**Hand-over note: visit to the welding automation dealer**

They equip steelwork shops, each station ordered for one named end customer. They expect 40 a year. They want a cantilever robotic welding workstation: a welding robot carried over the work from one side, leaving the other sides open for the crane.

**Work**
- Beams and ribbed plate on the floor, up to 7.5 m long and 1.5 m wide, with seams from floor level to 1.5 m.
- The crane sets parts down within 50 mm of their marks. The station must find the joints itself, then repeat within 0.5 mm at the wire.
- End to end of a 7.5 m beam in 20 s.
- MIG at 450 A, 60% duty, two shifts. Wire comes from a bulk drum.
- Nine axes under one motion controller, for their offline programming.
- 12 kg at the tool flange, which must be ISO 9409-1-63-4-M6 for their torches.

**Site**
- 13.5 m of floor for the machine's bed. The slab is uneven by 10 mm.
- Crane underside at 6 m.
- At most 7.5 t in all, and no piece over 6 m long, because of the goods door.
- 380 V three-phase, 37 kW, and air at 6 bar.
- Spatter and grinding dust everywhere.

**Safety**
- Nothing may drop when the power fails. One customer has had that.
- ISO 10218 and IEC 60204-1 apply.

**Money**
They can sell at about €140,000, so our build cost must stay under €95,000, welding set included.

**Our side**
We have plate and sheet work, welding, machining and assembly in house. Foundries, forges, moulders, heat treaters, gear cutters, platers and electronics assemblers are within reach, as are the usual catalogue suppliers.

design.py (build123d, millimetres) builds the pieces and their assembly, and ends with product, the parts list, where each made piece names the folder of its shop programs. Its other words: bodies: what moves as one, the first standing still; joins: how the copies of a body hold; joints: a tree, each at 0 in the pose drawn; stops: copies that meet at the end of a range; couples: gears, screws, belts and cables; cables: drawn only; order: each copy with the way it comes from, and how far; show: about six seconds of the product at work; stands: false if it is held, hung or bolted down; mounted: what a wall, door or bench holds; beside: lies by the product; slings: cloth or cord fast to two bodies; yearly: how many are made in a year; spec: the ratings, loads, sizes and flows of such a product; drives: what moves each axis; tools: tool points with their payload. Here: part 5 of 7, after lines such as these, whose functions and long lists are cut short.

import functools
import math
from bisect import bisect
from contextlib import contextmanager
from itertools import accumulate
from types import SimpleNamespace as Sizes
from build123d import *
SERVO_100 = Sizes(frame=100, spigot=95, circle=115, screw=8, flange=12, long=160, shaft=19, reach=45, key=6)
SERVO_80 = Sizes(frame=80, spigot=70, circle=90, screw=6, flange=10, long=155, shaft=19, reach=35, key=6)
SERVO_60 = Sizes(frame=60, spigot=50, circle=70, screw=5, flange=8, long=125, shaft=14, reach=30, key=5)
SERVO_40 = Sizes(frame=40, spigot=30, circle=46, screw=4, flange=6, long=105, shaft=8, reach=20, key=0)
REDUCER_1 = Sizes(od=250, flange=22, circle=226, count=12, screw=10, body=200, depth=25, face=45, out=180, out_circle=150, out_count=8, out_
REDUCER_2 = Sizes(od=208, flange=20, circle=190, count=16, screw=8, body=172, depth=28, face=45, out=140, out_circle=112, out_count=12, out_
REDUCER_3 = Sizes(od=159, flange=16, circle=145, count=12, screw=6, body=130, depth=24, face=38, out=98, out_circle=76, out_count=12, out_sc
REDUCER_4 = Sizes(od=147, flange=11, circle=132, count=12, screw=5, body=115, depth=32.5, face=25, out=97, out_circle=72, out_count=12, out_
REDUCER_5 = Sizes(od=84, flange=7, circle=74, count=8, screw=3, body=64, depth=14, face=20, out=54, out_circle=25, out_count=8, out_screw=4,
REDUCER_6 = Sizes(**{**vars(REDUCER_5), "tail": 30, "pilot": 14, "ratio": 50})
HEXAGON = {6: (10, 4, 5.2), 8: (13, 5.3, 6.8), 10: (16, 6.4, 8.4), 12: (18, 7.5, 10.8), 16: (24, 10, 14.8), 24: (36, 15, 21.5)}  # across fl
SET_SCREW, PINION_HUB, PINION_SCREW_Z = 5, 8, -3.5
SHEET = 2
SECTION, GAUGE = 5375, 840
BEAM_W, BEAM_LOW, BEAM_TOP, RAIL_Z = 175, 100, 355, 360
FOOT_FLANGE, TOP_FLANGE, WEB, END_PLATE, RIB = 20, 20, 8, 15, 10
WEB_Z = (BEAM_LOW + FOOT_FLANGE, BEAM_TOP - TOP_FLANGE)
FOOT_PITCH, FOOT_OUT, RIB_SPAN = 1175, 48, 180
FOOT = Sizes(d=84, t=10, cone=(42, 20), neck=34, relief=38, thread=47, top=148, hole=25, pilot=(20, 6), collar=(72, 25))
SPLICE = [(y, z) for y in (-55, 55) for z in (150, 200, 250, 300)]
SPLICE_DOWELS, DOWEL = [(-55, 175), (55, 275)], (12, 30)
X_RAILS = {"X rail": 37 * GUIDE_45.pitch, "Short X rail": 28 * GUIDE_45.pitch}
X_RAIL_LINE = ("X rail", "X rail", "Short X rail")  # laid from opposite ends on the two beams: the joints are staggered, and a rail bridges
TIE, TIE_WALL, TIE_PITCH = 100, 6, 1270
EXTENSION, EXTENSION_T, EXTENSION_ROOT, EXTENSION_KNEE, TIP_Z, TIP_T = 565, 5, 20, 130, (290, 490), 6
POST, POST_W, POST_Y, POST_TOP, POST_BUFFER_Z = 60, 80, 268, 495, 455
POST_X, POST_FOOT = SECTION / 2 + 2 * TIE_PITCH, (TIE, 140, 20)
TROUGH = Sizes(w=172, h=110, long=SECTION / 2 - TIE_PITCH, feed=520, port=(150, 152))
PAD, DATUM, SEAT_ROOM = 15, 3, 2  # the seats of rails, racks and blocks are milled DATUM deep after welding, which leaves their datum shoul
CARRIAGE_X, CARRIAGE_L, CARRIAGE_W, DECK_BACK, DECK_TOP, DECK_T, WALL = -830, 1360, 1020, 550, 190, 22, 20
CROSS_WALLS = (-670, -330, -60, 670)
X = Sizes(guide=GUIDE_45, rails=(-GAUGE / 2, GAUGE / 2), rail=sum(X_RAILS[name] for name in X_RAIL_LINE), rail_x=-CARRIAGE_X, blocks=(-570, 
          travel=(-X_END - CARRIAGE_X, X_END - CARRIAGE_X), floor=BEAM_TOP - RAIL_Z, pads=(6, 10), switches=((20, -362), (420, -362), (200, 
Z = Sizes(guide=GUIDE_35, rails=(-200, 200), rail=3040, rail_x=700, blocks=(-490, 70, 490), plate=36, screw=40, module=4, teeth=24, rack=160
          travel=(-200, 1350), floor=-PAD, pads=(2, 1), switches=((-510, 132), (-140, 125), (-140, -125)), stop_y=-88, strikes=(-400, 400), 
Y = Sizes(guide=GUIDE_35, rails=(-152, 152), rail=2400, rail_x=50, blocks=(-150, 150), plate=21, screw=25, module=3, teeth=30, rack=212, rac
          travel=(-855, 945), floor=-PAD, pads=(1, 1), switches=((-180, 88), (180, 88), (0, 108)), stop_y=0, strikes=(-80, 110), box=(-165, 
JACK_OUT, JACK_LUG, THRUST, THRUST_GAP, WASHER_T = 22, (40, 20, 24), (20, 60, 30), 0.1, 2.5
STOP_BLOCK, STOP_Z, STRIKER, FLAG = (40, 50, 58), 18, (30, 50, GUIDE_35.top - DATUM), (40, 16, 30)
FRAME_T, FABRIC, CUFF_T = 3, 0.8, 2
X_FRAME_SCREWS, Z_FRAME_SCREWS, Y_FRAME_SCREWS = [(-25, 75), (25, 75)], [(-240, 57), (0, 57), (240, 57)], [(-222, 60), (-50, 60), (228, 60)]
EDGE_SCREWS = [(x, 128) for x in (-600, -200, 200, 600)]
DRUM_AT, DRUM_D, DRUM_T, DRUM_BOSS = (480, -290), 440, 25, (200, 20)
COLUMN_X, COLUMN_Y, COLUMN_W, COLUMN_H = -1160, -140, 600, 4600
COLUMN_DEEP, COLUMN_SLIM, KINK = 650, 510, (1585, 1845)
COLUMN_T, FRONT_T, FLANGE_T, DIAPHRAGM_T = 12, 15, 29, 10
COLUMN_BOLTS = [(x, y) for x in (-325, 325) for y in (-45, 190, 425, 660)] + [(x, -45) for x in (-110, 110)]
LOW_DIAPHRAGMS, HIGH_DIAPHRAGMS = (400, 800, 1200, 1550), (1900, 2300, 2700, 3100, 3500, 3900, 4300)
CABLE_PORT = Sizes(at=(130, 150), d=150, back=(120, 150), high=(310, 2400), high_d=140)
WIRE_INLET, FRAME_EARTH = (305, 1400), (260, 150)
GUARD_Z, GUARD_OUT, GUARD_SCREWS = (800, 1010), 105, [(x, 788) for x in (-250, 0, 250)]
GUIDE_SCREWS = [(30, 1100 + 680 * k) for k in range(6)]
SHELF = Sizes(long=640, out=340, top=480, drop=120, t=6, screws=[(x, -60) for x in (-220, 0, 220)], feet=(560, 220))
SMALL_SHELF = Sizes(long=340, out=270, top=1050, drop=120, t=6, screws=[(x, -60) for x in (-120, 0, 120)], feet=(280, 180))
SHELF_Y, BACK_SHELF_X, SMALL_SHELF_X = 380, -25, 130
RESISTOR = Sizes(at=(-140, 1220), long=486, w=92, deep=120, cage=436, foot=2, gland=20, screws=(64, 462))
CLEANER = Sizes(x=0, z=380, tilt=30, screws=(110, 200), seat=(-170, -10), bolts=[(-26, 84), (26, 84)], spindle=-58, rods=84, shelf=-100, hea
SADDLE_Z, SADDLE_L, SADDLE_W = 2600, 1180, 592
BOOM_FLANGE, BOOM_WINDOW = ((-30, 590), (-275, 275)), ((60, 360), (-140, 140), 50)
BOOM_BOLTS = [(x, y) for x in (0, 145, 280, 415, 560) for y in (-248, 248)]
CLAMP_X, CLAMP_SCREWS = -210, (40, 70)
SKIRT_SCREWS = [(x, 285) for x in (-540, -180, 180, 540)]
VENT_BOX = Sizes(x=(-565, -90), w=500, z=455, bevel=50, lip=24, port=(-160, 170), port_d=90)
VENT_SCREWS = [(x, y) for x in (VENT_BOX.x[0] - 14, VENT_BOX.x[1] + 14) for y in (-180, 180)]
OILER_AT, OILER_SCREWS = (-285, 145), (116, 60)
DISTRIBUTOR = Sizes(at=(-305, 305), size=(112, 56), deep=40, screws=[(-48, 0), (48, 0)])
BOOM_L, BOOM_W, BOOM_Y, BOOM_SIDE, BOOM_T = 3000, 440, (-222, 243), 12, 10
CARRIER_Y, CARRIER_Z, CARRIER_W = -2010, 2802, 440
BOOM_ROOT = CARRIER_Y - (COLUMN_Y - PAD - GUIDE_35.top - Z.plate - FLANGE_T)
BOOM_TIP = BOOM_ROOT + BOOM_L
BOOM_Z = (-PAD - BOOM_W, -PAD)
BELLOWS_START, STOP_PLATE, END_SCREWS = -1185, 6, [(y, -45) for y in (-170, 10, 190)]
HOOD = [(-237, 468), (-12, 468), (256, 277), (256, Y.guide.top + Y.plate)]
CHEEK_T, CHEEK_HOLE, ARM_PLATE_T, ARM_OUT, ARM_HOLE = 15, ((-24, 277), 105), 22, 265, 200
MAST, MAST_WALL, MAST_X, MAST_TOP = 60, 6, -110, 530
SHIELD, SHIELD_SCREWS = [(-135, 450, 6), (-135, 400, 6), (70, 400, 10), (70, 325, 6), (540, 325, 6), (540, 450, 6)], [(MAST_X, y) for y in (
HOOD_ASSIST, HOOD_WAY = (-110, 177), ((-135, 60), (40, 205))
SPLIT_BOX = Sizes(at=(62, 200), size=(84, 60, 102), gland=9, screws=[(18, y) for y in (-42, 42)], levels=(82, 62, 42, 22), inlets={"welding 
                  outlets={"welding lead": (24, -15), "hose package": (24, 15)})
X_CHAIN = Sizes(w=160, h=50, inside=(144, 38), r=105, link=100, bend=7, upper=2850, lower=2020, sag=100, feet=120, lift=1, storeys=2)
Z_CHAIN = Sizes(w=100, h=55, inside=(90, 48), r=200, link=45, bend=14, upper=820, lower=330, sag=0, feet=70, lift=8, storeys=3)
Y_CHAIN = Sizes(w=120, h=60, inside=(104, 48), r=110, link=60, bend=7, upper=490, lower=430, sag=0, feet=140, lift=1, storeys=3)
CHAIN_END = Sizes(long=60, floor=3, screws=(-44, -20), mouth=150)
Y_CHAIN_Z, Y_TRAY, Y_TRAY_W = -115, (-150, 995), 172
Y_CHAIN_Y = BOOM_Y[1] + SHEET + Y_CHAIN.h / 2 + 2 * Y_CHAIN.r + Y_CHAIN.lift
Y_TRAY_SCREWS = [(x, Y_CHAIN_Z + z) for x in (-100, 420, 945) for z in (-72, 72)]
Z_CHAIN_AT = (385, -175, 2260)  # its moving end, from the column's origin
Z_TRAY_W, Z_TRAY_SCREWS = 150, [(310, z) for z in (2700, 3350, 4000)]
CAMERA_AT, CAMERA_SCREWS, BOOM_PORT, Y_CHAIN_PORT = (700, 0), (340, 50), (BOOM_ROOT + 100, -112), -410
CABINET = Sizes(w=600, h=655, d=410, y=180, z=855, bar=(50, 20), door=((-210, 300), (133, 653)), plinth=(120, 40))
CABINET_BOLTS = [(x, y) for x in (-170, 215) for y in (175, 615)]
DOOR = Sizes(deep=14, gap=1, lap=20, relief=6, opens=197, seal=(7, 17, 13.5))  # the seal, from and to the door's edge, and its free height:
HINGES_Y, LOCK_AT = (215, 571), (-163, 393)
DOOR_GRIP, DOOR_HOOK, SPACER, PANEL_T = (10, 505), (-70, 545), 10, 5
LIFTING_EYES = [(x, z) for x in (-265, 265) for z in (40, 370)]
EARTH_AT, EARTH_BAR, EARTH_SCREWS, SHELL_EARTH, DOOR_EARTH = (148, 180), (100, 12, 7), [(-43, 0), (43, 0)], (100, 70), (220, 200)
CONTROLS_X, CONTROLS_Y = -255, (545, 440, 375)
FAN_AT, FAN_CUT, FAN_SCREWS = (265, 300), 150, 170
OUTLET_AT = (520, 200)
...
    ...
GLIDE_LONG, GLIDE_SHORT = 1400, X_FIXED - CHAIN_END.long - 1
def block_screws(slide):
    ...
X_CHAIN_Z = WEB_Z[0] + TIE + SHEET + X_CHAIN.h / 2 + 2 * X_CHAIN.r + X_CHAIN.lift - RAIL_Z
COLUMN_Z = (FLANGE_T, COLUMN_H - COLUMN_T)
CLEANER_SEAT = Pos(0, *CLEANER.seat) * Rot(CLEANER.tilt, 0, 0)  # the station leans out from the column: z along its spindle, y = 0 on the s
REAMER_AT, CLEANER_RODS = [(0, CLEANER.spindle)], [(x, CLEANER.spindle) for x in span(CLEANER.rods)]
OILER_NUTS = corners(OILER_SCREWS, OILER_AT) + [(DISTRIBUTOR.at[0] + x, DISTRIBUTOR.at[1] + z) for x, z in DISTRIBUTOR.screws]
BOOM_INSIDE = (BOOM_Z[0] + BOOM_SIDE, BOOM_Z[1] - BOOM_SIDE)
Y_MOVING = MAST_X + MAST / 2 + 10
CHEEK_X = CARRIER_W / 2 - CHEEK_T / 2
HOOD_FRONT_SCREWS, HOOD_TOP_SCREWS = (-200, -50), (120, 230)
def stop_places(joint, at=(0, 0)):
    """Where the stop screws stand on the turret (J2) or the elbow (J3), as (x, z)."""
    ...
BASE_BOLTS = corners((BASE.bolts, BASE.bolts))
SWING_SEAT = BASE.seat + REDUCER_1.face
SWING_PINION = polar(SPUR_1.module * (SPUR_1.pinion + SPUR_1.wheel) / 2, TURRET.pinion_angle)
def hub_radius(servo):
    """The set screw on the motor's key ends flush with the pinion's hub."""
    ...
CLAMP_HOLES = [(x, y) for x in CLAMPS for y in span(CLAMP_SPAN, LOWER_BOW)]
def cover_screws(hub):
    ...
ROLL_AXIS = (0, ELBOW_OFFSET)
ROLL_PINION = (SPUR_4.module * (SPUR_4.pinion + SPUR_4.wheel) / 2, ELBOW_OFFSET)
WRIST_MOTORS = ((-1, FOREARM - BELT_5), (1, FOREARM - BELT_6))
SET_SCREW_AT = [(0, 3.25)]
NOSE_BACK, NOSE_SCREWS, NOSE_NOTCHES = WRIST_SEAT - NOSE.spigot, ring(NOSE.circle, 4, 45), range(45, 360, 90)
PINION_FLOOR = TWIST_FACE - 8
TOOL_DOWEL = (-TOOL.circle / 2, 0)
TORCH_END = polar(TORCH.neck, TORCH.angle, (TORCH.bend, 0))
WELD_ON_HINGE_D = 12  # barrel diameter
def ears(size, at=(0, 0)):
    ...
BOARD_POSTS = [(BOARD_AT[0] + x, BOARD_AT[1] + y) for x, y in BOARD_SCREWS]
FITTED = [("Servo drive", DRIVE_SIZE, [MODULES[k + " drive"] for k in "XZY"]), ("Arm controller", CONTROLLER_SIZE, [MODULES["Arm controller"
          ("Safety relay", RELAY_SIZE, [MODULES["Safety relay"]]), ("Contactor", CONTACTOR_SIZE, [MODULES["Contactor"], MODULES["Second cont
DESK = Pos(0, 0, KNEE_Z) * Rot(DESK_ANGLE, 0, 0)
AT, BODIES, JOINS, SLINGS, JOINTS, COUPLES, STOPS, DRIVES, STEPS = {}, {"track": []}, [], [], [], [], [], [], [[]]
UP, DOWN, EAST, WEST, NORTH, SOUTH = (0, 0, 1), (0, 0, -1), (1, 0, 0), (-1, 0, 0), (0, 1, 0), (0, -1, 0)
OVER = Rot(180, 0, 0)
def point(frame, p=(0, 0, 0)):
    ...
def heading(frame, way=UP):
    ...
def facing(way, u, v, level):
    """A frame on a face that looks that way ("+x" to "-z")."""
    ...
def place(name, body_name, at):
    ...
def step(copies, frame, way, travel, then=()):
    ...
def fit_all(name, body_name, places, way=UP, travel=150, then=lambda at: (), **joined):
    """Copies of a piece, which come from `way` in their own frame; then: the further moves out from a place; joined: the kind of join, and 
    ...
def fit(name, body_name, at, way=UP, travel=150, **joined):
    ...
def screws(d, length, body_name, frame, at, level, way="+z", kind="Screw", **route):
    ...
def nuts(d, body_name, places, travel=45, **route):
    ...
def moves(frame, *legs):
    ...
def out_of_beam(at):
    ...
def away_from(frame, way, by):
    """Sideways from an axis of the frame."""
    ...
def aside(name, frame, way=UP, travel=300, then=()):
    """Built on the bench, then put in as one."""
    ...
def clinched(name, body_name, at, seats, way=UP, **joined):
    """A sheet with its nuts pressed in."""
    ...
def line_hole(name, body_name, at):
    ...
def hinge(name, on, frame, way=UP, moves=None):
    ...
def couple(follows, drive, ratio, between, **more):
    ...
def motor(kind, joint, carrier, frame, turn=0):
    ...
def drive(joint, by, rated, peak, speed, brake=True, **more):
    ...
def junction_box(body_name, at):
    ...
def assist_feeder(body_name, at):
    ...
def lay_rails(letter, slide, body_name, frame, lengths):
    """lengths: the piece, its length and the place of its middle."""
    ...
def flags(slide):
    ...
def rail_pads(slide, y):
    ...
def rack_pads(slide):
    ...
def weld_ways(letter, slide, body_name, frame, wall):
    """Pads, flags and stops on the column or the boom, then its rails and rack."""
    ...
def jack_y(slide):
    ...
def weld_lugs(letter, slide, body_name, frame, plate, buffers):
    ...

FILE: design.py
def run_on_blocks(slide, body_name, frame, travel):
    for x in slide.blocks:
        fit_all("Large guide block" if slide is X else "Guide block", body_name, [frame * Pos(x, y) for y in slide.rails], EAST, travel - x)
        if slide is Z and x < CLAMP_X:
            fit_all("Rail clamp", body_name, [frame * Pos(CLAMP_X, y) for y in slide.rails], EAST, travel - CLAMP_X)


def screw_to_blocks(slide, body_name, frame):
    screws(slide.guide.thread, slide.screw, body_name, frame, block_screws(slide), plate_top(slide) - slide.guide.thread - 1)


def slide_drive(letter, slide, on, body_name, frame):
    """Motor, planetary gearbox and splined pinion on a plate that a jack screw sets into mesh."""
    g, per_mm = slide.gearbox, math.degrees(2 / (slide.module * slide.teeth))
    plate = frame * Pos(*slide.drive, plate_top(slide))
    box, out = plate * Pos(0, 0, g.plate[2]), f"{letter} pinion"
    shaft = box * Rot(0, 0, 90 + per_mm * (slide.drive[0] - slide.rack_x))
    tip = shaft * Pos(0, 0, -gearbox_reach(slide))
    JOINTS.append({"name": letter, "type": "slide", "on": on, "moves": body_name, "at": point(frame), "axis": heading(frame, EAST), "range": slide.travel})
    hinge(out, body_name, box)
    with aside(f"{letter} drive", frame):
        fit("Lift drive plate" if slide is Z else "Drive plate", body_name, plate)
        _, output, sun = step([place(f"{letter} gearbox", body_name, box), place(f"{letter} gearbox output", out, shaft), place(f"{letter} gearbox input", f"{letter} rotor", box)], box, UP, 150)
        screws(g.screw, 30 if slide is Z else 20, body_name, plate, ring(g.circle, 4, 45), g.screw + 1, "-z")
        pinion = fit("Lift pinion" if slide is Z else "Travel pinion", out, tip, DOWN, 60)
        fit("Lift washer" if slide is Z else "Pinion washer", out, tip, DOWN, 20)
        screws(12, 25, out, tip, [(0, 0)], -5, "-z", "Bolt")
        servo = motor(letter, letter, body_name, box * Pos(0, 0, g.long) * OVER)
        screws(slide.servo.screw, 30 if slide is Y else 35, body_name, box, servo_screws(slide.servo), g.long + slide.servo.flange)
    with aside(f"{letter} jack screw", plate, SOUTH, 42):
        screws(10, 40, body_name, plate, [(0, JACK_LUG[2] / 2)], -g.plate[1] / 2 - 40, "-y", "Bolt")
        fit("Lock nut M10", body_name, plate * facing("-y", 0, JACK_LUG[2] / 2, jack_y(slide) - JACK_LUG[1] / 2), DOWN, 45)
    fit_all("Washer M12", body_name, [box * Pos(*at) for at in corners(g.plate_screws)], UP, 60, lambda at: away_from(box, UP, 10)(at) + moves(box, (0, 0, 400)))
    screws(12, 50 if slide is Z else 40, body_name, box, corners(g.plate_screws), WASHER_T)
    fit_all("Limit switch", body_name, [frame * Pos(x, y, slide.floor + FLAG[2] + 2) for x, y in slide.switches], UP, 75)
    fit_all("Lock nut M12", body_name, [frame * Pos(*at, plate_top(slide)) for at in slide.switches], UP, 110)
    fit("Oil brush", body_name, frame * Pos(*brush_at(slide), rack_side(slide) + 0.5), UP, 170)
    fit("Lock nut M8", body_name, frame * Pos(*brush_at(slide), plate_top(slide)), UP, 110)
    junction_box(body_name, frame * Pos(*slide.box, plate_top(slide)))
    couple(out, letter, per_mm, [pinion, f"{letter} rack-1"])
    couple(f"{letter} rotor", out, -slide.ratio, [sun, output], unit=True)
    return servo


def hang_bellows(name, frame, between, ends, bodies):
    SLINGS.append([fit(name, bodies[0], frame * Pos(between[0], 0), glue=ends), *bodies])


def panel_fitting(name, nut, body_name, at, sheet, collar=False, **route):
    if collar:
        fit("Stop collar", body_name, at, UP, 20)
    fit(name, body_name, at * Pos(0, 0, 2 * collar), UP, 60)
    fit(nut, body_name, at * Pos(0, 0, -sheet), DOWN, 46 if nut == "Button nut" else 14, **route)


# Track
SLIDE_X = Pos(CARRIAGE_X, 0, RAIL_Z)
TOP_FLANGES, SPLICE_PLATES, TIPS, X_BUFFERS = {}, {}, {}, []
for end in (-1, 1):
    middle = end * SECTION / 2
    with aside(f"track section {(end + 3) // 2}", Pos(), EAST):
        for side in (-1, 1):
            beam = Pos(middle, side * GAUGE / 2) * Rot(0, 0, 90 - 90 * side)
            with aside(f"beam {end + (side + 5) // 2}", beam, NORTH):
                low = fit("Foot flange", "track", beam)
                web = fit("Beam web", "track", beam, weld=[low])
                name, at = ("Rear top flange" if end > 0 else "Left rear top flange", beam) if side > 0 else ("Front top flange", beam * Rot(0, 0, 90 + 90 * end))
                top = TOP_FLANGES[end, side] = fit(name, "track", at, weld=[web])
                for name, pads in (("X rail pad", rail_pads(X, side * GAUGE / 2)), ("X rack pad", rack_pads(X) if side > 0 else [])):
                    for at in (SLIDE_X * pad for pad in pads):
                        if at.position.X * end > 0:
                            fit(name, "track", at, weld=[top])
                SPLICE_PLATES[end, side] = fit_all("Beam end plate", "track", [beam * Pos(x, 0) for x in span(SECTION - END_PLATE)], NORTH, 200, weld=[low, web, top])[end != side]
                fit_all("Beam rib", "track", [beam * Pos(x, 0) for foot in row(FOOT_PITCH, 5) for x in span(RIB_SPAN, foot)], NORTH, weld=[web])
            if side < 0:
                ties = fit_all("Cross tie", "track", [Pos(x, 0, WEB_Z[0]) for x in row(TIE_PITCH, 5, middle)], NORTH, weld=[web])
        JOINS += [[tie, web, "weld"] for tie in ties]
        posts = [Pos(end * POST_X, y) * Rot(0, 0, 90 - 90 * end) for y in (-POST_Y, POST_Y)]
        for post in posts:
            fit("Buffer post", "track", post, weld=[fit("Post foot", "track", post * Pos(0, 0, WEB_Z[0] + TIE), UP, 20, weld=[ties[2 + 2 * end]], then=lambda at: [(0, -at.position.Y / 2, 0), (0, 0, 300)])])
        for name, flag in zip(("Track flag", "Track flag", "Switch flag"), [SLIDE_X * at for at in flags(X)]):
            if flag.position.X * end > 0:
                fit(name, "track", flag, weld=[TOP_FLANGES[end, -1]])
        inner = Rot(0, 0, 90 - 90 * end) * Pos(0, 0, WEB_Z[0] + TIE)
        trays = [fit("X feed tray", "track", inner, weld=ties[::end][:2])]  # stitch welded
        trays += [fit("X chain tray", "track", inner * Pos(TROUGH.long + k * TIE_PITCH, 0), weld=ties[::end][k + 1:k + 3]) for k in range(3)]
        for k, name in enumerate(["Short glide deck"] if end > 0 else ["Long glide deck"] * 2):  # plug welded through the trough's floor
            fit(name, "track", inner * Pos(k * GLIDE_LONG, 0, SHEET), weld=[trays[k]])
        X_BUFFERS += fit_all("Track buffer", "track", [at * facing("-x", 0, POST_BUFFER_Z, -POST / 2) for at in posts], UP, 30)[:1]
        feet = [Pos(x, y) * Rot(0, 0, 180 * (y < 0)) for x in row(FOOT_PITCH, 5, middle) for y in span(GAUGE + 2 * FOOT_OUT)]
        for at in feet:  # the foot stands still: the lower nut levels, the upper one locks
            with aside(f"foot {len(AT.get('Levelling foot', [])) + 1}", at, DOWN, 60):
                fit("Levelling foot", "track", at, weld=[fit("Foot plate", "track", at)])
                nuts(24, "track", [at * Pos(0, 0, BEAM_LOW - FOOT.collar[1] - HEXAGON[24][2])], 100)
                fit("Foot collar", "track", at * Pos(0, 0, BEAM_LOW - FOOT.collar[1]), UP, 80)
        nuts(24, "track", [at * Pos(0, 0, WEB_Z[0]) for at in feet], then=out_of_beam)
for side in (-1, 1):
    fit_all("Dowel", "track", [facing("+x", side * (GAUGE / 2 + u), v, -END_PLATE) for u, v in SPLICE_DOWELS], UP, 35, out_of_beam, press=[SPLICE_PLATES[end, side] for end in (-1, 1)])
SPLICES = [(y + u, v) for y in X.rails for u, v in SPLICE]
screws(16, 50, "track", Pos(), SPLICES, -END_PLATE, "-x", "Bolt", then=out_of_beam)
nuts(16, "track", [facing("+x", u, v, END_PLATE) for u, v in SPLICES], then=out_of_beam)
RAIL_ENDS = list(accumulate(X_RAILS[name] for name in X_RAIL_LINE))
lay_rails("X", X, "track", SLIDE_X, [(name, X_RAILS[name], side * (far - (X_RAILS[name] + X.rail) / 2) + X.rail_x, side * GAUGE / 2) for side in (1, -1) for name, far in zip(X_RAIL_LINE, RAIL_ENDS)])

# X carriage
run_on_blocks(X, "column", SLIDE_X, SECTION - CARRIAGE_X + 100)
with aside("carriage", SLIDE_X):
    sole = fit("Carriage sole", "column", SLIDE_X)
    weld_lugs("X", X, "column", SLIDE_X, sole, X_BUFFERS)
    walls = fit_all("Carriage side", "column", [SLIDE_X * Pos(0, y) for y in span(CARRIAGE_W - WALL)], weld=[sole])
    walls += fit_all("Carriage cross wall", "column", [SLIDE_X * Pos(x, 0) for x in CROSS_WALLS], weld=[sole, *walls])[::3]
    fit("Carriage deck", "column", SLIDE_X, weld=walls)
screw_to_blocks(X, "column", SLIDE_X)
drive("X", slide_drive("X", X, "track", "column", SLIDE_X), 10900, 20000, 470)  # 35 N m x 15 x 0.94 on a radius of 45
for end, name, between in ((-1, "Track bellows left", X_LEFT), (1, "Track bellows right", X_RIGHT)):
    for y in X.rails:
        root, cuff = [Pos(x, y, z) * Rot(0, 0, 90 - 90 * end) for x, z in ((end * SECTION, 0), (CARRIAGE_X + end * CARRIAGE_L / 2, RAIL_Z))]
        with aside(f"extension {len(TIPS) + 1}", root, EAST):
            nose = [fit("Extension top", "track", root)]
            nose += fit_all("Extension side", "track", [root * Pos(0, v) for v in span(BEAM_W - EXTENSION_T)], DOWN, weld=nose)
            fit("Extension root", "track", root, WEST, weld=nose)
            tip = fit("Extension tip", "track", root * Pos(EXTENSION, 0), EAST, weld=nose)
        screws(16, 35, "track", root, SPLICE, -END_PLATE, "-x", "Bolt", then=out_of_beam)
        TIPS[name, y, between] = [tip, fit("X bellows frame", "column", cuff)]
        screws(6, 12, "column", cuff, X_FRAME_SCREWS, FRAME_T, "+x", "Button screw")
for turn in (0, 180):
    fit("Edge cover", "column", edge := SLIDE_X * Rot(0, 0, turn) * Pos(0, CARRIAGE_W / 2), NORTH)
    screws(6, 10, "column", edge, EDGE_SCREWS, SHEET, "+y", "Button screw")
fit("Drum boss", "column", drum := SLIDE_X * Pos(*DRUM_AT, DECK_TOP))
fit("Drum plate", "column", drum * Pos(0, 0, DRUM_BOSS[1]))
screws(10, 50, "column", drum, ring(100, 3, 90), DRUM_BOSS[1] + DRUM_T - 11)

# Column
COLUMN = Pos(COLUMN_X, COLUMN_Y, DECK_Z)
SLIDE_Z_AT = Plane((COLUMN_X, COLUMN_Y - PAD, SADDLE_Z), x_dir=UP, z_dir=SOUTH).location
CAB = Plane((COLUMN_X - COLUMN_W / 2 - CABINET.bar[1], CABINET.y, CABINET.z), x_dir=SOUTH, z_dir=WEST).location
with aside("column", COLUMN, UP, 400):
    front = fit("Column front", "column", COLUMN)
    left = fit("Column left side", "column", COLUMN * Pos((COLUMN_T - COLUMN_W) / 2, 0), WEST, weld=[front])
    ribs = fit_all("Lower diaphragm", "column", [COLUMN * Pos(0, 0, z) for z in LOW_DIAPHRAGMS], NORTH, 700, weld=[front, left])
    ribs += fit_all("Upper diaphragm", "column", [COLUMN * Pos(0, 0, z) for z in HIGH_DIAPHRAGMS], NORTH, 700, weld=[front, left])
    right = fit("Column right side", "column", COLUMN * Pos((COLUMN_W - COLUMN_T) / 2, 0), EAST, weld=[front, *ribs])
    COLUMN_PLATES = [front, left, right, fit("Column back", "column", COLUMN, NORTH, weld=[left, right])]
    fit("Column flange", "column", COLUMN, DOWN, weld=COLUMN_PLATES)
    fit("Column cap", "column", COLUMN * Pos(0, 0, COLUMN_Z[1]), weld=COLUMN_PLATES)
    fit_all("Cabinet bar", "column", [CAB * Pos(0, y) for _, y in CABINET_BOLTS[:2]], weld=[left])
    fit("Earth stud", "column", COLUMN * facing("-x", *FRAME_EARTH, -COLUMN_W / 2), weld=[left])
    Z_BUFFERS = weld_ways("Z", Z, "column", SLIDE_Z_AT, front)
screws(20, 50, "column", COLUMN, COLUMN_BOLTS, FLANGE_T)
for x in span(COLUMN_W - COLUMN_T):
    line_hole("Column grommet", "column", COLUMN * facing("+x", *CABLE_PORT.at, x))
line_hole("Column grommet", "column", COLUMN * facing("+y", *CABLE_PORT.back, COLUMN_DEEP - COLUMN_T / 2))
line_hole("Chain grommet", "column", COLUMN * facing("+x", *CABLE_PORT.high, (COLUMN_W - COLUMN_T) / 2))
assist_feeder("column", PUSHER := COLUMN * Plane((COLUMN_W / 2, *WIRE_INLET), x_dir=NORTH, z_dir=EAST).location)
for side, way in ((-1, "-x"), (1, "+x")):
    fit("Cover guide", "column", COLUMN * Pos(side * (COLUMN_W + SHEET) / 2, 0), (side, 0, 0))
    screws(6, 10, "column", COLUMN, GUIDE_SCREWS, side * (COLUMN_W / 2 + SHEET), way, "Button screw")
fit("Z chain tray", "column", COLUMN * Pos(COLUMN_W / 2, 0), EAST)
screws(6, 10, "column", COLUMN, Z_TRAY_SCREWS, COLUMN_W / 2 + SHEET, "+x", "Button screw")
with aside("guard", COLUMN, SOUTH):
    guard = fit("Guard", "column", COLUMN)
    for side in (-1, 1):
        fit("Guard end", "column", COLUMN * Pos(side * (COLUMN_W + SHEET) / 2, 0), (side, 0, 0), weld=[guard])
screws(6, 10, "column", COLUMN, GUARD_SCREWS, -SHEET, "-y", "Button screw")

# Saddle and boom
run_on_blocks(Z, "boom", SLIDE_Z_AT, Z.rail_x + Z.rail / 2 + 80)
with aside("saddle", SLIDE_Z_AT):
    saddle = fit("Saddle", "boom", SLIDE_Z_AT)
    weld_lugs("Z", Z, "boom", SLIDE_Z_AT, saddle, Z_BUFFERS)
    fit("Boom ledge", "boom", SLIDE_Z_AT * Pos(BOOM_FLANGE[0][0], 0, plate_top(Z)), weld=[saddle])
    fit("Earth stud", "boom", SLIDE_Z_AT * Pos(*Z.earth, plate_top(Z)), weld=[saddle])
screw_to_blocks(Z, "boom", SLIDE_Z_AT)
screws(8, 40, "boom", SLIDE_Z_AT, [p for y in Z.rails for p in corners(CLAMP_SCREWS, (CLAMP_X, y))], plate_top(Z) - 9)
drive("Z", slide_drive("Z", Z, "column", "boom", SLIDE_Z_AT), 18600, 37000, 150)  # 19 N m x 50 x 0.94 on a radius of 48
SLIDE_Y = Plane((COLUMN_X - BOOM_W / 2 - PAD, CARRIER_Y, CARRIER_Z), x_dir=SOUTH, z_dir=WEST).location
Z_CHAIN_END = COLUMN * Pos(*Z_CHAIN_AT)
with aside("boom", SLIDE_Y, EAST, 500):
    face = fit("Boom face", "boom", SLIDE_Y * Pos(0, 0, BOOM_INSIDE[1]))
    bottom = fit("Boom bottom", "boom", SLIDE_Y * Pos(0, BOOM_Y[0]), SOUTH, weld=[face])
    ribs = fit_all("Boom diaphragm", "boom", [SLIDE_Y * Pos(x, 0) for x in row(500, 5, BOOM_ROOT + BOOM_L / 2)], DOWN, 500, weld=[face, bottom])
    top = fit("Boom top", "boom", SLIDE_Y * Pos(0, BOOM_Y[1]), NORTH, weld=[face, *ribs])
    BOOM_PLATES = [face, bottom, top, fit("Boom back", "boom", SLIDE_Y * Pos(0, 0, BOOM_Z[0]), DOWN, weld=[bottom, top])]
    fit("Boom flange", "boom", SLIDE_Z_AT * Pos(0, 0, plate_top(Z)), DOWN, weld=BOOM_PLATES)
    fit("Boom cap", "boom", SLIDE_Y * Pos(BOOM_TIP, 0), EAST, weld=BOOM_PLATES)
    fit("Z chain bracket", "boom", Z_CHAIN_END, EAST, weld=BOOM_PLATES[3:])
    Y_STOPS = [fit("Bellows stop", "boom", SLIDE_Y * Pos(BELLOWS_START - STOP_PLATE, 0), weld=[face])]
    Y_BUFFERS = weld_ways("Y", Y, "boom", SLIDE_Y, face)
screws(20, 60, "boom", SLIDE_Z_AT, BOOM_BOLTS, plate_top(Z) + FLANGE_T, then=lambda at: [(2 * round(at.position.X - COLUMN_X), 0, 0)])
line_hole("Chain grommet", "boom", SLIDE_Y * Pos(*BOOM_PORT, BOOM_Z[0] + BOOM_SIDE / 2))
fit("Y chain tray", "boom", SLIDE_Y * Pos(0, BOOM_Y[1]), NORTH)
screws(6, 10, "boom", SLIDE_Y, Y_TRAY_SCREWS, BOOM_Y[1] + SHEET, "+y", "Button screw")
fit("Scan camera", "boom", SLIDE_Y * Pos(*CAMERA_AT, BOOM_Z[0]), DOWN)
screws(6, 16, "boom", SLIDE_Y, corners(CAMERA_SCREWS, CAMERA_AT), BOOM_Z[0] - 6, "-z")

# Y carriage
run_on_blocks(Y, "carrier", SLIDE_Y, BOOM_TIP + 100)
Y_STOPS.append(fit("Bellows end plate", "boom", SLIDE_Y * Pos(BOOM_TIP + BOOM_T, 0), EAST))
screws(6, 12, "boom", SLIDE_Y, END_SCREWS, BOOM_TIP + BOOM_T + FRAME_T, "+x", "Button screw")
with aside("Y carriage", SLIDE_Y):
    plate = fit("Y plate", "carrier", SLIDE_Y)
    weld_lugs("Y", Y, "carrier", SLIDE_Y, plate, Y_BUFFERS)
    fit("Earth stud", "carrier", SLIDE_Y * Pos(*Y.earth, plate_top(Y)), weld=[plate])
    floor = fit("Arm plate", "carrier", SLIDE_Y * Pos(0, HOOD[0][0]), SOUTH, weld=[plate])
    fit_all("Y cheek", "carrier", [SLIDE_Y * Pos(x, 0) for x in (-CHEEK_X, CHEEK_X)], NORTH, 550, weld=[plate, floor])
    mast = fit("Chain mast", "carrier", SLIDE_Y * Pos(MAST_X, 0, Y.guide.top - MAST / 2), DOWN, weld=[plate])
    fit("Chain arm", "carrier", SLIDE_Y * Pos(MAST_X + MAST / 2, Y_CHAIN_Y), EAST, weld=[mast])
screw_to_blocks(Y, "carrier", SLIDE_Y)
drive("Y", slide_drive("Y", Y, "boom", "carrier", SLIDE_Y), 10400, 20000, 150)  # 10 N m x 50 x 0.94 on a radius of 45
assist_feeder("carrier", BOOSTER := SLIDE_Y * Pos(*HOOD_ASSIST, plate_top(Y)))
fit("Split box", "carrier", SPLIT := SLIDE_Y * Pos(*SPLIT_BOX.at, plate_top(Y)), UP, 450)
screws(6, 16, "carrier", SPLIT, SPLIT_BOX.screws, 6)
fit("Chain shield", "carrier", shield := SLIDE_Y * Pos(0, 0, Y.guide.top - MAST), DOWN, 600)
screws(6, 12, "carrier", shield, SHIELD_SCREWS, -4, "-z", "Button screw")

# Arm: the frame of each link
ARM = Pos(*point(SLIDE_Y, (0, HOOD[0][0] - ARM_PLATE_T, ARM_OUT))) * Rot(0, 180, 0)
LINK_1 = ARM * Rot(0, 0, POSE["J1"])
LINK_2 = LINK_1 * Pos(SHOULDER[0], 0, SHOULDER[1]) * Rot(0, POSE["J2"], 0)
LINK_3 = LINK_2 * Pos(0, 0, LOWER_ARM) * Rot(0, POSE["J3"], 0)
LINK_4 = LINK_3 * Pos(0, 0, ELBOW_OFFSET) * Rot(POSE["J4"], 0, 0)
LINK_5 = LINK_4 * Pos(FOREARM, 0) * Rot(0, POSE["J5"], 0)
LINK_6 = LINK_5 * Rot(POSE["J6"], 0, 0)
LOWER = LINK_2 * Plane((0, 0, 0), x_dir=UP, z_dir=SOUTH).location


def reducer(joint, carrier, driven, frame, output_turn=0, input_turn=0, shaft=None, way=UP):
    return step([place(f"{joint} reducer", carrier, frame), place(f"{joint} output", driven, frame * Rot(0, 0, output_turn)), place(f"{joint} input", shaft or f"{joint} input", frame * Rot(0, 0, input_turn))], frame, way, 120)


def spur_stage(joint, kind, spur, r, carrier, driven, frame, towards, output_turn, lengths):
    """A hollow reducer with a wheel on its input; the pinion's axis lies `towards` that angle of the frame."""
    hinge(f"{joint} input", carrier, frame)
    with aside(f"{joint} gearing", frame):
        _, output, hub = reducer(joint, carrier, driven, frame, output_turn, towards)
        wheel = fit(f"{kind} wheel", f"{joint} input", at := frame * Rot(0, 0, towards) * Pos(0, 0, 2 - r.tail) * OVER, UP, 30)
        screws(r.hub_screw, lengths[0], f"{joint} input", at, ring(r.hub_circle, 6), spur.wide - r.hub_screw - 1)
    screws(r.screw, lengths[1], carrier, frame, ring(r.circle, r.count), r.flange)
    couple(f"{joint} input", joint, r.ratio * (1 if joint == "J1" else -1), [hub, output], unit=True)
    couple(f"{joint} rotor", f"{joint} input", -spur.wheel / spur.pinion, [f"{kind} pinion-1", wheel])


def inline_joint(joint, kind, r, servo, carrier, frame, turn, lengths):
    _, output, sun = reducer(joint, carrier, "lower arm", frame, turn, shaft=f"{joint} rotor")
    screws(r.screw, lengths[0], carrier, frame, ring(r.circle, r.count), r.flange)
    by = motor(kind, joint, carrier, flange := frame * Pos(0, 0, -r.tail - 6))
    screws(servo.screw, lengths[1], carrier, flange, servo_screws(servo), -servo.flange, "-z")
    couple(f"{joint} rotor", joint, r.ratio * (-1 if joint == "J2" else 1), [sun, output], unit=True)
    return by


def fit_pinion(name, body_name, at, servo):
    fit(name, body_name, at, UP, 40)
    fit("Set screw", body_name, at * facing("+x", 0, PINION_SCREW_Z, hub_radius(servo)), UP, 8)


def fit_pulley(body_name, at):
    """One set screw bears on the shaft's flat, the other on its round."""
    copy = fit("Pulley", body_name, at, UP, 30)
    fit_all("Set screw", body_name, [at * facing(way, *SET_SCREW_AT[0], tip + SET_SCREW) for way, tip in (("+x", 3.5), ("+y", 4))], UP, 8)
    return copy


def fit_bearing(name, turns_with, at, way, shaft, housing):
    outer, inner = step([place(f"{name} outer", "wrist", at), place(f"{name} inner", turns_with, at)], at, way, 80)
    JOINS.extend([[inner, shaft, "press"], [outer, housing, "glue"]])


def bolt_hub(hub, name, length):
    at = LOWER * Pos(hub.x, 0)
    screws(hub.reducer.out_screw, length, "lower arm", at, ring(hub.reducer.out_circle, hub.reducer.out_count), hub.floor)
    fit(name, "lower arm", at * Pos(0, 0, hub.rim), UP, 30)
    screws(4, 10, "lower arm", at, cover_screws(hub), hub.rim + 3, kind="Button screw")


# The arm's ranges are the controller's. After a repair J2 and J3 are zeroed against their hard stops, J1 by a square between the shoulder's and the connectors' milled faces, J4 and J5 by a level on the milled faces of fork and wrist, and J6 by the flange's dowel.
hinge("J1", "carrier", LINK_1 * Pos(0, 0, TURRET.low), UP, "turret")
hinge("J2", "turret", LINK_2 * Pos(0, TURRET.seat - REDUCER_2.flange), NORTH, "lower arm")
hinge("J3", "lower arm", LINK_3 * Pos(0, ELBOW.seat - REDUCER_3.flange), NORTH, "elbow")
hinge("J4", "elbow", LINK_4 * Pos(ELBOW.roll_seat + REDUCER_4.flange, 0), EAST, "forearm")
hinge("J5", "forearm", LINK_5, NORTH, "wrist")
hinge("J6", "wrist", LINK_6 * Pos(WRIST_SEAT + REDUCER_6.flange, 0), EAST, "torch")
PORT = ARM * Plane((BASE.box_x, 0, BASE.port_z), x_dir=SOUTH, z_dir=WEST).location
fit_all("Dowel", "carrier", [ARM * Pos(*at, -DOWEL[1] / 2) for at in BASE.dowels], UP, 30, press=["Arm plate-1"])

with aside("arm", ARM):
    fit("Swing seal", "carrier", ARM * Pos(0, 0, BASE.seat - SEAL_1[2]), press=[fit("Arm base", "carrier", ARM)])
    with aside("turret", ARM):
        fit("Swing tube", "turret", LINK_1 * Pos(0, 0, TURRET.room + TUBE_1.seat) * OVER, glue=[fit("Turret", "turret", LINK_1)])
        screws(16, 30, "turret", LINK_1, stop_places("J2", SHOULDER), HARD_STOPS["J2"].seat, "-y")
        screws(8, 10, "turret", LINK_1, SWING_PLUGS, TURRET.pad, kind="Button screw")
        screws(8, 10, "turret", LINK_1, ring(SHOULDER_PLUGS, 2, 90, SHOULDER), TURRET.motor, "+y", "Button screw")
        spur_stage("J1", "Swing", SPUR_1, REDUCER_1, "turret", "carrier", LINK_1 * Pos(0, 0, SWING_SEAT) * OVER, -TURRET.pinion_angle, POSE["J1"], (16, 40))
        with aside("J1 motor", ARM):
            turn = 180 + 180 / SPUR_1.pinion - TURRET.pinion_angle
            by = motor("Shoulder", "J1", "turret", flange := LINK_1 * Pos(*SWING_PINION, TURRET.pad) * OVER, turn)
            fit_pinion("Swing pinion", "J1 rotor", flange * Rot(0, 0, turn) * Pos(0, 0, 21), SERVO_100)
        screws(8, 25, "turret", flange, servo_screws(SERVO_100), -SERVO_100.flange, "-z")
        drive("J1", by, 940, 2450, 170)  # 8 N m x 147 x 0.8; the peak is the reducer's
    screws(12, 40, "carrier", ARM, ring(REDUCER_1.out_circle, REDUCER_1.out_count), BASE.ceiling, "-z")
    with aside("connector plate", PORT, UP, 40):
        fit("Connector plate", "carrier", PORT)
        panel_fitting("Signal socket", "Signal nut", "carrier", PORT * Pos(0, 0, 3), 3)
        for name, at in SOCKETS.items():
            panel_fitting({"J1 and J2": "Shoulder socket", "J3 to J6": "Arm socket"}[name], "Socket nut", "carrier", PORT * Pos(*at, 3), 0)
    screws(5, 12, "carrier", PORT, corners(BASE.port_screws), 3)
    drive("J2", inline_joint("J2", "Shoulder", REDUCER_2, SERVO_100, "turret", LINK_1 * facing("-y", *SHOULDER, TURRET.seat), -POSE["J2"], (35, 30)), 1000, 2500, 160)  # the reducer's ratings; the motor gives 8 N m x 161 x 0.8, and less above 110 degrees a second
    fit("Lower arm", "lower arm", LOWER)
    bolt_hub(HUBS[0], "Shoulder cover", 40)
    with aside("elbow", LINK_3, NORTH):
        fit("Roll tube", "elbow", LINK_3 * facing("+x", *ROLL_AXIS, ELBOW.back + 14 - TUBE_4.seat), glue=[fit("Elbow casing", "elbow", LINK_3)])
        screws(12, 20, "elbow", LINK_3, stop_places("J3"), HARD_STOPS["J3"].seat, "-y")
        screws(8, 10, "elbow", LINK_3, ring(ELBOW_PLUGS, 2, 90), ELBOW.motor, "+y", "Button screw")
        screws(8, 10, "elbow", LINK_3, ring(ROLL_PLUGS, 2, 90, ROLL_AXIS), ELBOW.back, "-x", "Button screw")
        drive("J3", inline_joint("J3", "Elbow", REDUCER_3, SERVO_80, "elbow", LINK_3 * facing("-y", 0, 0, ELBOW.seat), POSE["J3"], (30, 20)), 360, 1030, 180)  # 3.2 N m x 141 x 0.8; the peak is the reducer's
        spur_stage("J4", "Roll", SPUR_4, REDUCER_4, "elbow", "forearm", LINK_3 * facing("+x", *ROLL_AXIS, ELBOW.roll_seat), 90, POSE["J4"], (10, 20))
        with aside("J4 motor", LINK_3, WEST):
            turn = 270 + 180 / SPUR_4.pinion
            by = motor("Roll", "J4", "elbow", flange := LINK_3 * facing("+x", *ROLL_PINION, ELBOW.back), turn)
            fit_pinion("Roll pinion", "J4 rotor", flange * Rot(0, 0, turn) * Pos(0, 0, 17), SERVO_60)
        screws(5, 16, "elbow", flange, servo_screws(SERVO_60), -SERVO_60.flange, "-z")
        drive("J4", by, 76, 216, 330)  # 1.27 N m x 90 x 0.7
    bolt_hub(HUBS[1], "Elbow cover", 35)
    fit("Elbow cap", "lower arm", LOWER * Pos(*ELBOW_CAP.at, ELBOW_CAP.seat), UP, 20, press=["Lower arm-1"])
    with aside("forearm hub", hub_at := LINK_4 * facing("+x", 0, 0, FOREARM_ROOT - HUB_T), UP, 40):
        fit("Roll seal", "forearm", hub_at, DOWN, 20, press=[fit("Forearm hub", "forearm", hub_at)])
    screws(5, 20, "forearm", hub_at, ring(REDUCER_4.out_circle, REDUCER_4.out_count), 11)
    with aside("forearm", LINK_4, EAST):
        fit("Forearm", "forearm", LINK_4)
        wrist = fit("Wrist", "wrist", LINK_5, EAST)
        hinge("J5 input", "forearm", bend := LINK_4 * facing("+y", FOREARM, 0, -BEND_SEAT))
        _, output, hub = reducer("J5", "forearm", "wrist", bend, POSE["J5"], way=DOWN)
        screws(3, 14, "forearm", bend, ring(REDUCER_5.circle, REDUCER_5.count), 0, "-z")
        screws(4, 16, "wrist", LINK_5, ring(REDUCER_5.out_circle, REDUCER_5.out_count), -WRIST_FLOOR, "+y", then=lambda at: moves(LINK_5, (0, 150, 0)))
        couple("J5 input", "J5", -REDUCER_5.ratio, [hub, output], unit=True)
        fit("Sealing cap", "wrist", LINK_5 * facing("+y", 0, 0, GEAR_ROOM.pinion_floor - SEAL_CAP[1]), press=[wrist])
        fit("Twist seal", "wrist", LINK_5 * facing("+x", 0, 0, GEAR_ROOM.wheel_floor - SEAL_6[2]), press=[wrist])
        # The gear room is packed with grease. Each bearing is pressed on by its inner ring; its outer ring slides in, with retaining compound.
        apex = LINK_5 * facing("+y", 0, 0, 0)
        hinge("J6 shaft", "wrist", race := apex * Pos(0, 0, WRIST_SIDE - SIDE_BEARING[2]))
        hinge("J6 input", "forearm", twist := LINK_4 * facing("-y", FOREARM, 0, TWIST_SEAT), DOWN)
        with aside("J6 gearing", apex, UP, 80):
            pinion = fit("Bevel pinion", "J6 shaft", apex)
            fit_bearing("Wrist bearing", "J6 shaft", race, UP, pinion, wrist)
            _, output, wave = reducer("J6", "forearm", "J6 shaft", twist, -POSE["J5"], way=DOWN)
            screws(4, 16, "J6 shaft", apex, ring(REDUCER_6.out_circle, REDUCER_6.out_count), PINION_FLOOR, "-z")
        screws(3, 14, "forearm", twist, ring(REDUCER_6.circle, REDUCER_6.count), 0, "-z")
        with aside("tool flange", tool := LINK_6 * facing("+x", 0, 0, 0), UP, 80):
            spindle = fit("Tool flange", "torch", tool)
            fit("Flange dowel", "torch", tool * Pos(*TOOL_DOWEL, WRIST - 10), UP, 20, press=[spindle])
            fit_bearing("Front bearing", "torch", tool * Pos(0, 0, NOSE.front - FRONT_BEARING[2]), DOWN, spindle, "Wrist nose-1")
            fit("Wrist nose", "wrist", tool, DOWN, 80)
            fit_bearing("Rear bearing", "torch", tool * Pos(0, 0, NOSE_BACK), DOWN, spindle, "Wrist nose-1")
            wheel = fit("Bevel wheel", "torch", tool, DOWN, 40)
            fit_all("Gear pin", "torch", [tool * Rot(0, 0, turn) * facing("+x", 0, BEVEL.pin_at, BEVEL.hub / 2 - BEVEL.pin[1]) for turn in (0, 180)], UP, 12, press=[wheel, spindle])
        screws(5, 20, "wrist", LINK_5, NOSE_SCREWS, WRIST_SEAT + NOSE.flange, "+x", then=away_from(LINK_5, EAST, 150))
        couple("J6 shaft", "J6", -BEVEL.wheel / BEVEL.pinion, [pinion, wheel])
        couple("J6 input", "J6 shaft", -REDUCER_6.ratio, [wave, output], unit=True)
        for (side, x), joint, way, driven, name in zip(WRIST_MOTORS, ("J5", "J6"), ("-y", "+y"), ("J5 input", "J6 input"), ("Bend belt", "Twist belt")):
            plate, far = [LINK_4 * facing(way, u, 0, side * FORK.side) for u in (x, FOREARM)]
            lift = Pos(0, 0, PULLEY_Y - FORK.side)
            with aside(f"{joint} motor", plate):
                by = motor("Wrist", joint, "forearm", plate)
                fit("Motor plate", "forearm", plate, UP, 30)
                screws(4, 8, "forearm", plate, servo_screws(SERVO_40), MOTOR_PLATE[2], kind="Button screw")
                small = fit_pulley(f"{joint} rotor", plate * lift)
            screws(4, 12, "forearm", plate, corners(MOTOR_PLATE_SCREWS), MOTOR_PLATE[2])
            large = fit_pulley(driven, far * lift)
            STEPS[-1].append({"put": [band := place(name, "forearm", far * lift * Pos(0, 0, BELT_MID))], "in_place": "wound"})
            COUPLES.append({"follows": f"{joint} rotor", "drive": driven, "between": [small, large], "belt": band})
            fit("Belt cover", "forearm", cover := LINK_4 * Rot(90 - 90 * side, 0, 0) * Pos(0, FORK.side), NORTH, 40)
            screws(4, 16, "forearm", cover, COVER_SCREWS, COVER_SEAT, "+y")
            if joint == "J5":
                drive(joint, by, 22, 54, 360)  # 0.32 N m x 100 x 0.7
            else:
                drive(joint, by, 13, 39, 600, **{"with": "J5"})  # 0.32 N m x 50 x 45 / 38 x 0.7
    screws(6, 25, "forearm", LINK_4, ring(HUB_CIRCLE, 8, 22.5), FOREARM_ROOT + ROOT_T, "+x", then=away_from(LINK_4, EAST, 200))
screws(16, 45, "carrier", ARM, BASE_BOLTS, BASE.foot_t, then=away_from(ARM, UP, 300))

# Welding gear
NOZZLE = LINK_6 * Pos(TORCH_END[0], 0, TORCH_END[1]) * Rot(0, -TORCH.angle, 0)
step([*[place(name, "torch", LINK_6) for name in ("Collision sensor", "Torch body", "Torch nut", "Torch neck")], place("Gas nozzle", "torch", NOZZLE)], LINK_6, EAST, 40)
screws(TOOL.screw, 20, "torch", LINK_6, ring(TOOL.circle, 4, 45), WRIST + 10, "+x")
with aside("seam sensor", LINK_6, DOWN, 60):
    step([place("Seam sensor", "torch", LINK_6), place("Spatter shield", "torch", LINK_6)], LINK_6, UP, 0)
    fit("Sensor bracket", "torch", LINK_6, UP, 30)
    screws(5, 16, "torch", LINK_6, SENSOR.screws, SENSOR.z[1] + SENSOR.t)
screws(5, 16, "torch", LINK_6, SENSOR.foot, SENSOR.flat - SENSOR.t, "-z")
with aside("feeder bracket with box", LINK_3, WEST, 150):
    fit("Feeder bracket", "elbow", LINK_3)
    fit("Motor junction box", "elbow", ELBOW_BOX := LINK_3 * facing("+y", FEEDER.box, FEEDER.level, ELBOW.cheek + FEEDER.t))
    screws(4, 35, "elbow", ELBOW_BOX, junction_screws(), MOTOR_BOX[2] - 8)
screws(8, 25, "elbow", LINK_3, ELBOW.bracket, ELBOW.cheek + FEEDER.t, "+y")
fit("Wire feeder", "elbow", LINK_3, UP, 200)
screws(8, 20, "elbow", LINK_3, FEEDER.screws, FEEDER.y[1] + FEEDER.t, "+y")
with aside("hose bracket", LINK_1, WEST, 200):
    fit("Hose bracket", "turret", LINK_1 * Pos(0, 0, TURRET.pad))
    fit("Hose saddle", "turret", strap := LINK_1 * Pos(*HOSE_BRACKET.end, TURRET.pad) * OVER)
    screws(6, 10, "turret", strap, [(0, y) for y in span(CLAMP_SPAN)], 4, kind="Button screw")
screws(6, 16, "turret", LINK_1, HOSE_BRACKET.screws, TURRET.pad + HOSE_BRACKET.t)
with aside("cable eye", eye := LINK_4 * Pos(EYE_X, 0) * Rot(0, 0, 45), DOWN, 20):
    fit("Cable eye", "forearm", eye)
    fit("Lock nut M10", "forearm", eye * Pos(0, 0, EYE_BOSS) * OVER, DOWN, 25)
fit_all("Hose saddle", "lower arm", [LOWER * Pos(x, LOWER_BOW, CLAMP_Z) for x in CLAMPS], UP, 50)
screws(6, 12, "lower arm", LOWER, CLAMP_HOLES, CLAMP_Z + 4, kind="Button screw")
for name, bracket, size, shelf, turn in (("Welder", "Shelf", SHELF, COLUMN * Pos(COLUMN_W / 2, SHELF_Y, SHELF.top) * Rot(0, 0, -90), 0),
                                         ("Transformer", "Transformer shelf", SMALL_SHELF, COLUMN * Pos(SMALL_SHELF_X, COLUMN_DEEP, SMALL_SHELF.top), 0),
                                         ("Water cooler", "Shelf", SHELF, COLUMN * Pos(BACK_SHELF_X, COLUMN_DEEP, SHELF.top), 180)):
    fit(bracket, "column", shelf, NORTH)
    screws(10, 20, "column", shelf, size.screws, size.t, "+y", "Bolt")
    fit(name, "column", shelf * Pos(0, size.out / 2) * Rot(0, 0, turn), UP, 20, then=lambda at: moves(shelf, (0, 400, 0)))
    screws(8, 20, "column", shelf, corners(size.feet, (0, size.out / 2)), -size.t, "-z")
fit("Braking resistor", "column", RESISTOR_SEAT := COLUMN * Plane(spot("y", *RESISTOR.at, COLUMN_DEEP), x_dir=WEST, z_dir=NORTH).location)
screws(5, 12, "column", RESISTOR_SEAT, corners(RESISTOR.screws), RESISTOR.foot)
STAND = COLUMN * Pos(CLEANER.x, 0, CLEANER.z)
CLEANER_BODY = STAND * CLEANER_SEAT
step([place(name, "column", STAND) for name in ("Cleaner stand", "Air regulator", "Regulator knob")], STAND, SOUTH, 150)
screws(8, 25, "column", STAND, corners(CLEANER.screws), -10, "-y")
with aside("cleaner", STAND, SOUTH, 100):
    step([place(name, "column", CLEANER_BODY) for name in ("Cleaner body", "Cleaner spindle", "Cleaner head", "Wire cutter")], CLEANER_BODY, UP, 0)
    screws(6, 25, "column", CLEANER_BODY, CLEANER_RODS, CLEANER.shelf - 12, "-z")
    screws(6, 25, "column", CLEANER_BODY, CLEANER_RODS, CLEANER.head + 14)
    screws(6, 30, "column", CLEANER_BODY, CLEANER.cutter, 48)
    fit("Cleaner tray", "column", CLEANER_BODY, DOWN, 40)
    screws(6, 10, "column", CLEANER_BODY, CLEANER.tray, CLEANER.shelf - 14, "-z", "Button screw", then=lambda at: moves(CLEANER_BODY, (150, 0, 0)))
screws(8, 25, "column", CLEANER_BODY, CLEANER.bolts, -10, "-y")

# Cabinet
CAB_FRONT, CAB_PLATE = CAB * Pos(0, 0, CABINET.d + SHEET), CAB * Pos(0, 0, SHEET + SPACER + PANEL_T)
DOOR_FACE, DOOR_HINGES = CAB_FRONT * Pos(0, 0, DOOR.deep), [CAB_FRONT * Pos(CABINET.w / 2, y, DOOR.gap / 2) * Rot(0, 90, 0) for y in HINGES_Y]
GRILLES = {"Filter fan": facing("+x", *FAN_AT, CABINET.w / 2), "Outlet filter": facing("-x", *OUTLET_AT, -CABINET.w / 2)}
with aside("cabinet", CAB):
    back = clinched("Cabinet back", "column", CAB, [grille * facing("-z", *at, -SHEET) for grille in GRILLES.values() for at in corners((FAN_SCREWS, FAN_SCREWS))])
    fit("Earth stud", "column", CAB * Pos(*SHELL_EARTH, SHEET), weld=[back])
    lids = [fit(name, "column", CAB * Pos(0, y), way, weld=[back]) for name, y, way in (("Cabinet floor", 0, SOUTH), ("Cabinet lid", CABINET.h - SHEET, NORTH))]
    fit_all("Lifting eye", "column", [CAB * facing("+y", *at, CABINET.h) for at in LIFTING_EYES], UP, 20)
    nuts(8, "column", [CAB * facing("-y", *at, CABINET.h - SHEET) for at in LIFTING_EYES], 20)
    jamb = fit("Cabinet front", "column", CAB * Pos(0, 0, CABINET.d), weld=[back, *lids])
fit_all("Plate spacer", "column", [CAB * Pos(x, y, SHEET) for x, y in CABINET_BOLTS], UP, 450)
fit("Mounting plate", "column", CAB_PLATE * Pos(0, 0, -PANEL_T), UP, 450)
screws(10, 30, "column", CAB_PLATE, CABINET_BOLTS, 0)
for name, size, places in FITTED:
    fit_all(name, "column", [CAB_PLATE * Pos(*at) for at in places], UP, 450)
screws(5, 8, "column", CAB_PLATE, [p for _, size, places in FITTED for at in places for p in ears(size, at)], 3)
fit("Earth bar", "column", earth := CAB_PLATE * Pos(*EARTH_AT), UP, 450)
screws(5, 12, "column", earth, EARTH_SCREWS, EARTH_BAR[2])
fit_all("Board post", "column", [CAB_PLATE * Pos(*at) for at in BOARD_POSTS], UP, 20)
fit("Interface board", "column", CAB_PLATE * Pos(*BOARD_AT, STANDOFF), UP, 450)
screws(3, 6, "column", CAB_PLATE, BOARD_POSTS, STANDOFF + BOARD[2])
for y, name in zip(CONTROLS_Y, ("Main switch", "Stop button", "Red button")):
    panel_fitting(name, "Button nut", "column", CAB_FRONT * Pos(CONTROLS_X, y), SHEET, name != "Red button", then=lambda at: moves(CAB, (130, 0, 0), (0, 0, 200)))
fit("Main breaker", "column", AT["Main switch"][0], DOWN, 25, then=lambda at: moves(at, (130, 0, 0), (0, 0, 200)))
for y, z in GLANDS:
    panel_fitting("Cable gland", "Gland nut", "column", CAB * facing("+x", y, z, CABINET.w / 2), 0)
for name, grille in GRILLES.items():
    fit(name, "column", CAB * grille, UP, 60)
    screws(4, 20, "column", CAB * grille, corners((FAN_SCREWS, FAN_SCREWS)), 16)
with aside("cabinet door", CAB, EAST, 10, then=moves(CAB, (0, 0, 150))):
    door = fit("Cabinet door", "door", CAB_FRONT)
    fit("Earth stud", "door", DOOR_FACE * Pos(*DOOR_EARTH, -SHEET) * OVER, weld=[door])
    fit("Door seal", "door", CAB_FRONT, DOWN, 30, glue=[door])
    for name, at in (("Door grip", DOOR_GRIP), ("Door hook", DOOR_HOOK)):
        panel_fitting(name, "Button nut", "door", DOOR_FACE * Pos(*at), SHEET)
    LOCK = DOOR_FACE * Pos(*LOCK_AT) * Rot(0, 0, 180)
    fit("Cam lock barrel", "door", LOCK, UP, 30)
    fit("Cam lock nut", "door", LOCK, DOWN, 30)
    fit("Cam lock plug", "door lock", LOCK, DOWN, 40)
for at in DOOR_HINGES:  # they are tacked with the door in place
    lower, _, upper = step([place(f"Weld on hinge {name}", body_name, at) for name, body_name in (("lower half", "column"), ("ring", "column"), ("upper half", "door"))], at, UP, 30)
    JOINS += [[lower, jamb, "weld"], [upper, door, "weld"]]
JOINTS.append({"name": "door", "type": "hinge", "on": "column", "moves": "door", "at": point(DOOR_HINGES[0], (0, 0, WELD_ON_HINGE_D / 2)), "axis": heading(CAB, NORTH), "range": [0, DOOR.opens],
               "after": {"door lock": 90}, "holds_by": "hand", "lifts_off": True})
JOINTS.append({"name": "door lock", "type": "hinge", "on": "door", "moves": "door lock", "at": point(LOCK), "axis": heading(LOCK), "range": [0, 90]})

# Chains, covers and bellows
CHAIN_X, CHAIN_Z = SLIDE_X * Pos(CARRIAGE_L / 2, 0, X_CHAIN_Z), Z_CHAIN_END * Plane((0, 0, 0), x_dir=UP, z_dir=SOUTH).location
CHAIN_Y = SLIDE_Y * facing("+y", Y_MOVING, Y_CHAIN_Z, Y_CHAIN_Y)

for name, chain, fixed, body_name, frame in (("X chain", X_CHAIN, "track", "column", CHAIN_X), ("Z chain", Z_CHAIN, "column", "boom", CHAIN_Z), ("Y chain", Y_CHAIN, "boom", "carrier", CHAIN_Y)):
    fit(f"{name} end", fixed, anchor := frame * Pos(chain.upper - chain.lower, 0, -2 * chain.r - chain.h / 2 - chain.lift))
    screws(6, 12, fixed, anchor, end_screws(chain), CHAIN_END.floor, kind="Button screw")
    if chain is not Y_CHAIN:
        nuts(6, fixed, [anchor * facing("-z", *at, -SHEET) for at in end_screws(chain)], 20)
    fit(name, body_name, frame, EAST, 60)
    screws(8, 20, body_name, frame, chain_screws(chain), 8, "+x")
for turn, name, between, fixed in ((180, "Column bellows lower", Z_LOWER, "Guard-1"), (0, "Column bellows upper", Z_UPPER, "Column cap-1")):
    edge = SLIDE_Z_AT * Rot(0, 0, turn)
    cuff = fit("Z bellows frame", "boom", edge * Pos(SADDLE_L / 2, 0))
    screws(6, 12, "boom", edge, Z_FRAME_SCREWS, SADDLE_L / 2 + FRAME_T, "+x", "Button screw")
    hang_bellows(name, SLIDE_Z_AT, between, [fixed, cuff], ("column", "boom"))
    fit("Saddle skirt", "boom", edge * Pos(0, 0, plate_top(Z)), NORTH, 10)
    screws(6, 10, "boom", edge, SKIRT_SCREWS, plate_top(Z) + SHEET, kind="Button screw")
with aside("vented box", SLIDE_Z_AT, UP, 400):
    wrap = [fit("Vented box front", "boom", SLIDE_Z_AT)]
    wrap.append(fit("Vented box top", "boom", SLIDE_Z_AT, EAST, weld=wrap))
    right, left = [SLIDE_Z_AT * Pos(0, y) for y in span(VENT_BOX.w + SHEET)]
    clinched("Vented box left", "boom", left, [facing("-y", *at, -SHEET / 2) for at in OILER_NUTS], NORTH, weld=wrap)
    fit("Vented box right", "boom", right, SOUTH, weld=wrap)
    line_hole("Box grommet", "boom", right * facing("+y", *VENT_BOX.port, 0))
screws(6, 10, "boom", SLIDE_Z_AT, VENT_SCREWS, plate_top(Z) + SHEET, kind="Button screw")
OILER, OIL_BLOCK = [SLIDE_Z_AT * Pos(x, VENT_BOX.w / 2 + SHEET, z) for x, z in (OILER_AT, DISTRIBUTOR.at)]
step([place(name, "boom", OILER) for name in ("Lubricator", "Oil gauge", "Oil reservoir")], OILER, NORTH, 60)
screws(4, 8, "boom", OILER, corners(OILER_SCREWS), 4, "+y", "Button screw")
fit("Oil distributor", "boom", OIL_BLOCK, NORTH, 60)
screws(4, 8, "boom", OIL_BLOCK, DISTRIBUTOR.screws, 4, "+y", "Button screw")
for side, word, between, fixed, way in ((-1, "inner", Y_INNER, Y_STOPS[0], "-x"), (1, "outer", Y_OUTER, Y_STOPS[1], "+x")):
    cuff = fit("Y bellows frame", "carrier", SLIDE_Y * Pos(side * (CARRIER_W + FRAME_T) / 2 - FRAME_T / 2, 0))
    screws(6, 12, "carrier", SLIDE_Y, Y_FRAME_SCREWS, side * (CARRIER_W / 2 + FRAME_T), way, "Button screw")
    for size in ("wide", "narrow"):
        hang_bellows(f"Boom bellows {size} {word}", SLIDE_Y, between, [fixed, cuff], ("boom", "carrier"))
line_hole("Cheek grommet", "carrier", SLIDE_Y * facing("+x", *CHEEK_HOLE[0], CHEEK_X))
fit("Hood", "carrier", SLIDE_Y, UP, 450)
screws(6, 10, "carrier", SLIDE_Y, [(x, y) for x in (-CHEEK_X, CHEEK_X) for y in HOOD_FRONT_SCREWS], HOOD[0][1] + SHEET, kind="Button screw")
screws(6, 10, "carrier", SLIDE_Y, [(x, z) for x in (-CHEEK_X, CHEEK_X) for z in HOOD_TOP_SCREWS], HOOD[-1][0] + SHEET, "+y", "Button screw")
for (name, y, between), ends in TIPS.items():
    hang_bellows(name, SLIDE_X * Pos(0, y), between, ends, ("track", "column"))

CONSOLE = Pos(*CONSOLE_AT) * Rot(0, 0, 180)  # behind the track, beyond the arm's reach and the guard; the operator faces the cell
DESK_FACE = CONSOLE * DESK * Pos(0, 0, BEZEL_T)
RUNNERS = [CONSOLE * Pos(0, 0, SLIDE_Z) * Rot(0, turn, 0) * Pos(DRAWER_W / 2, 0) for turn in (0, 180)]
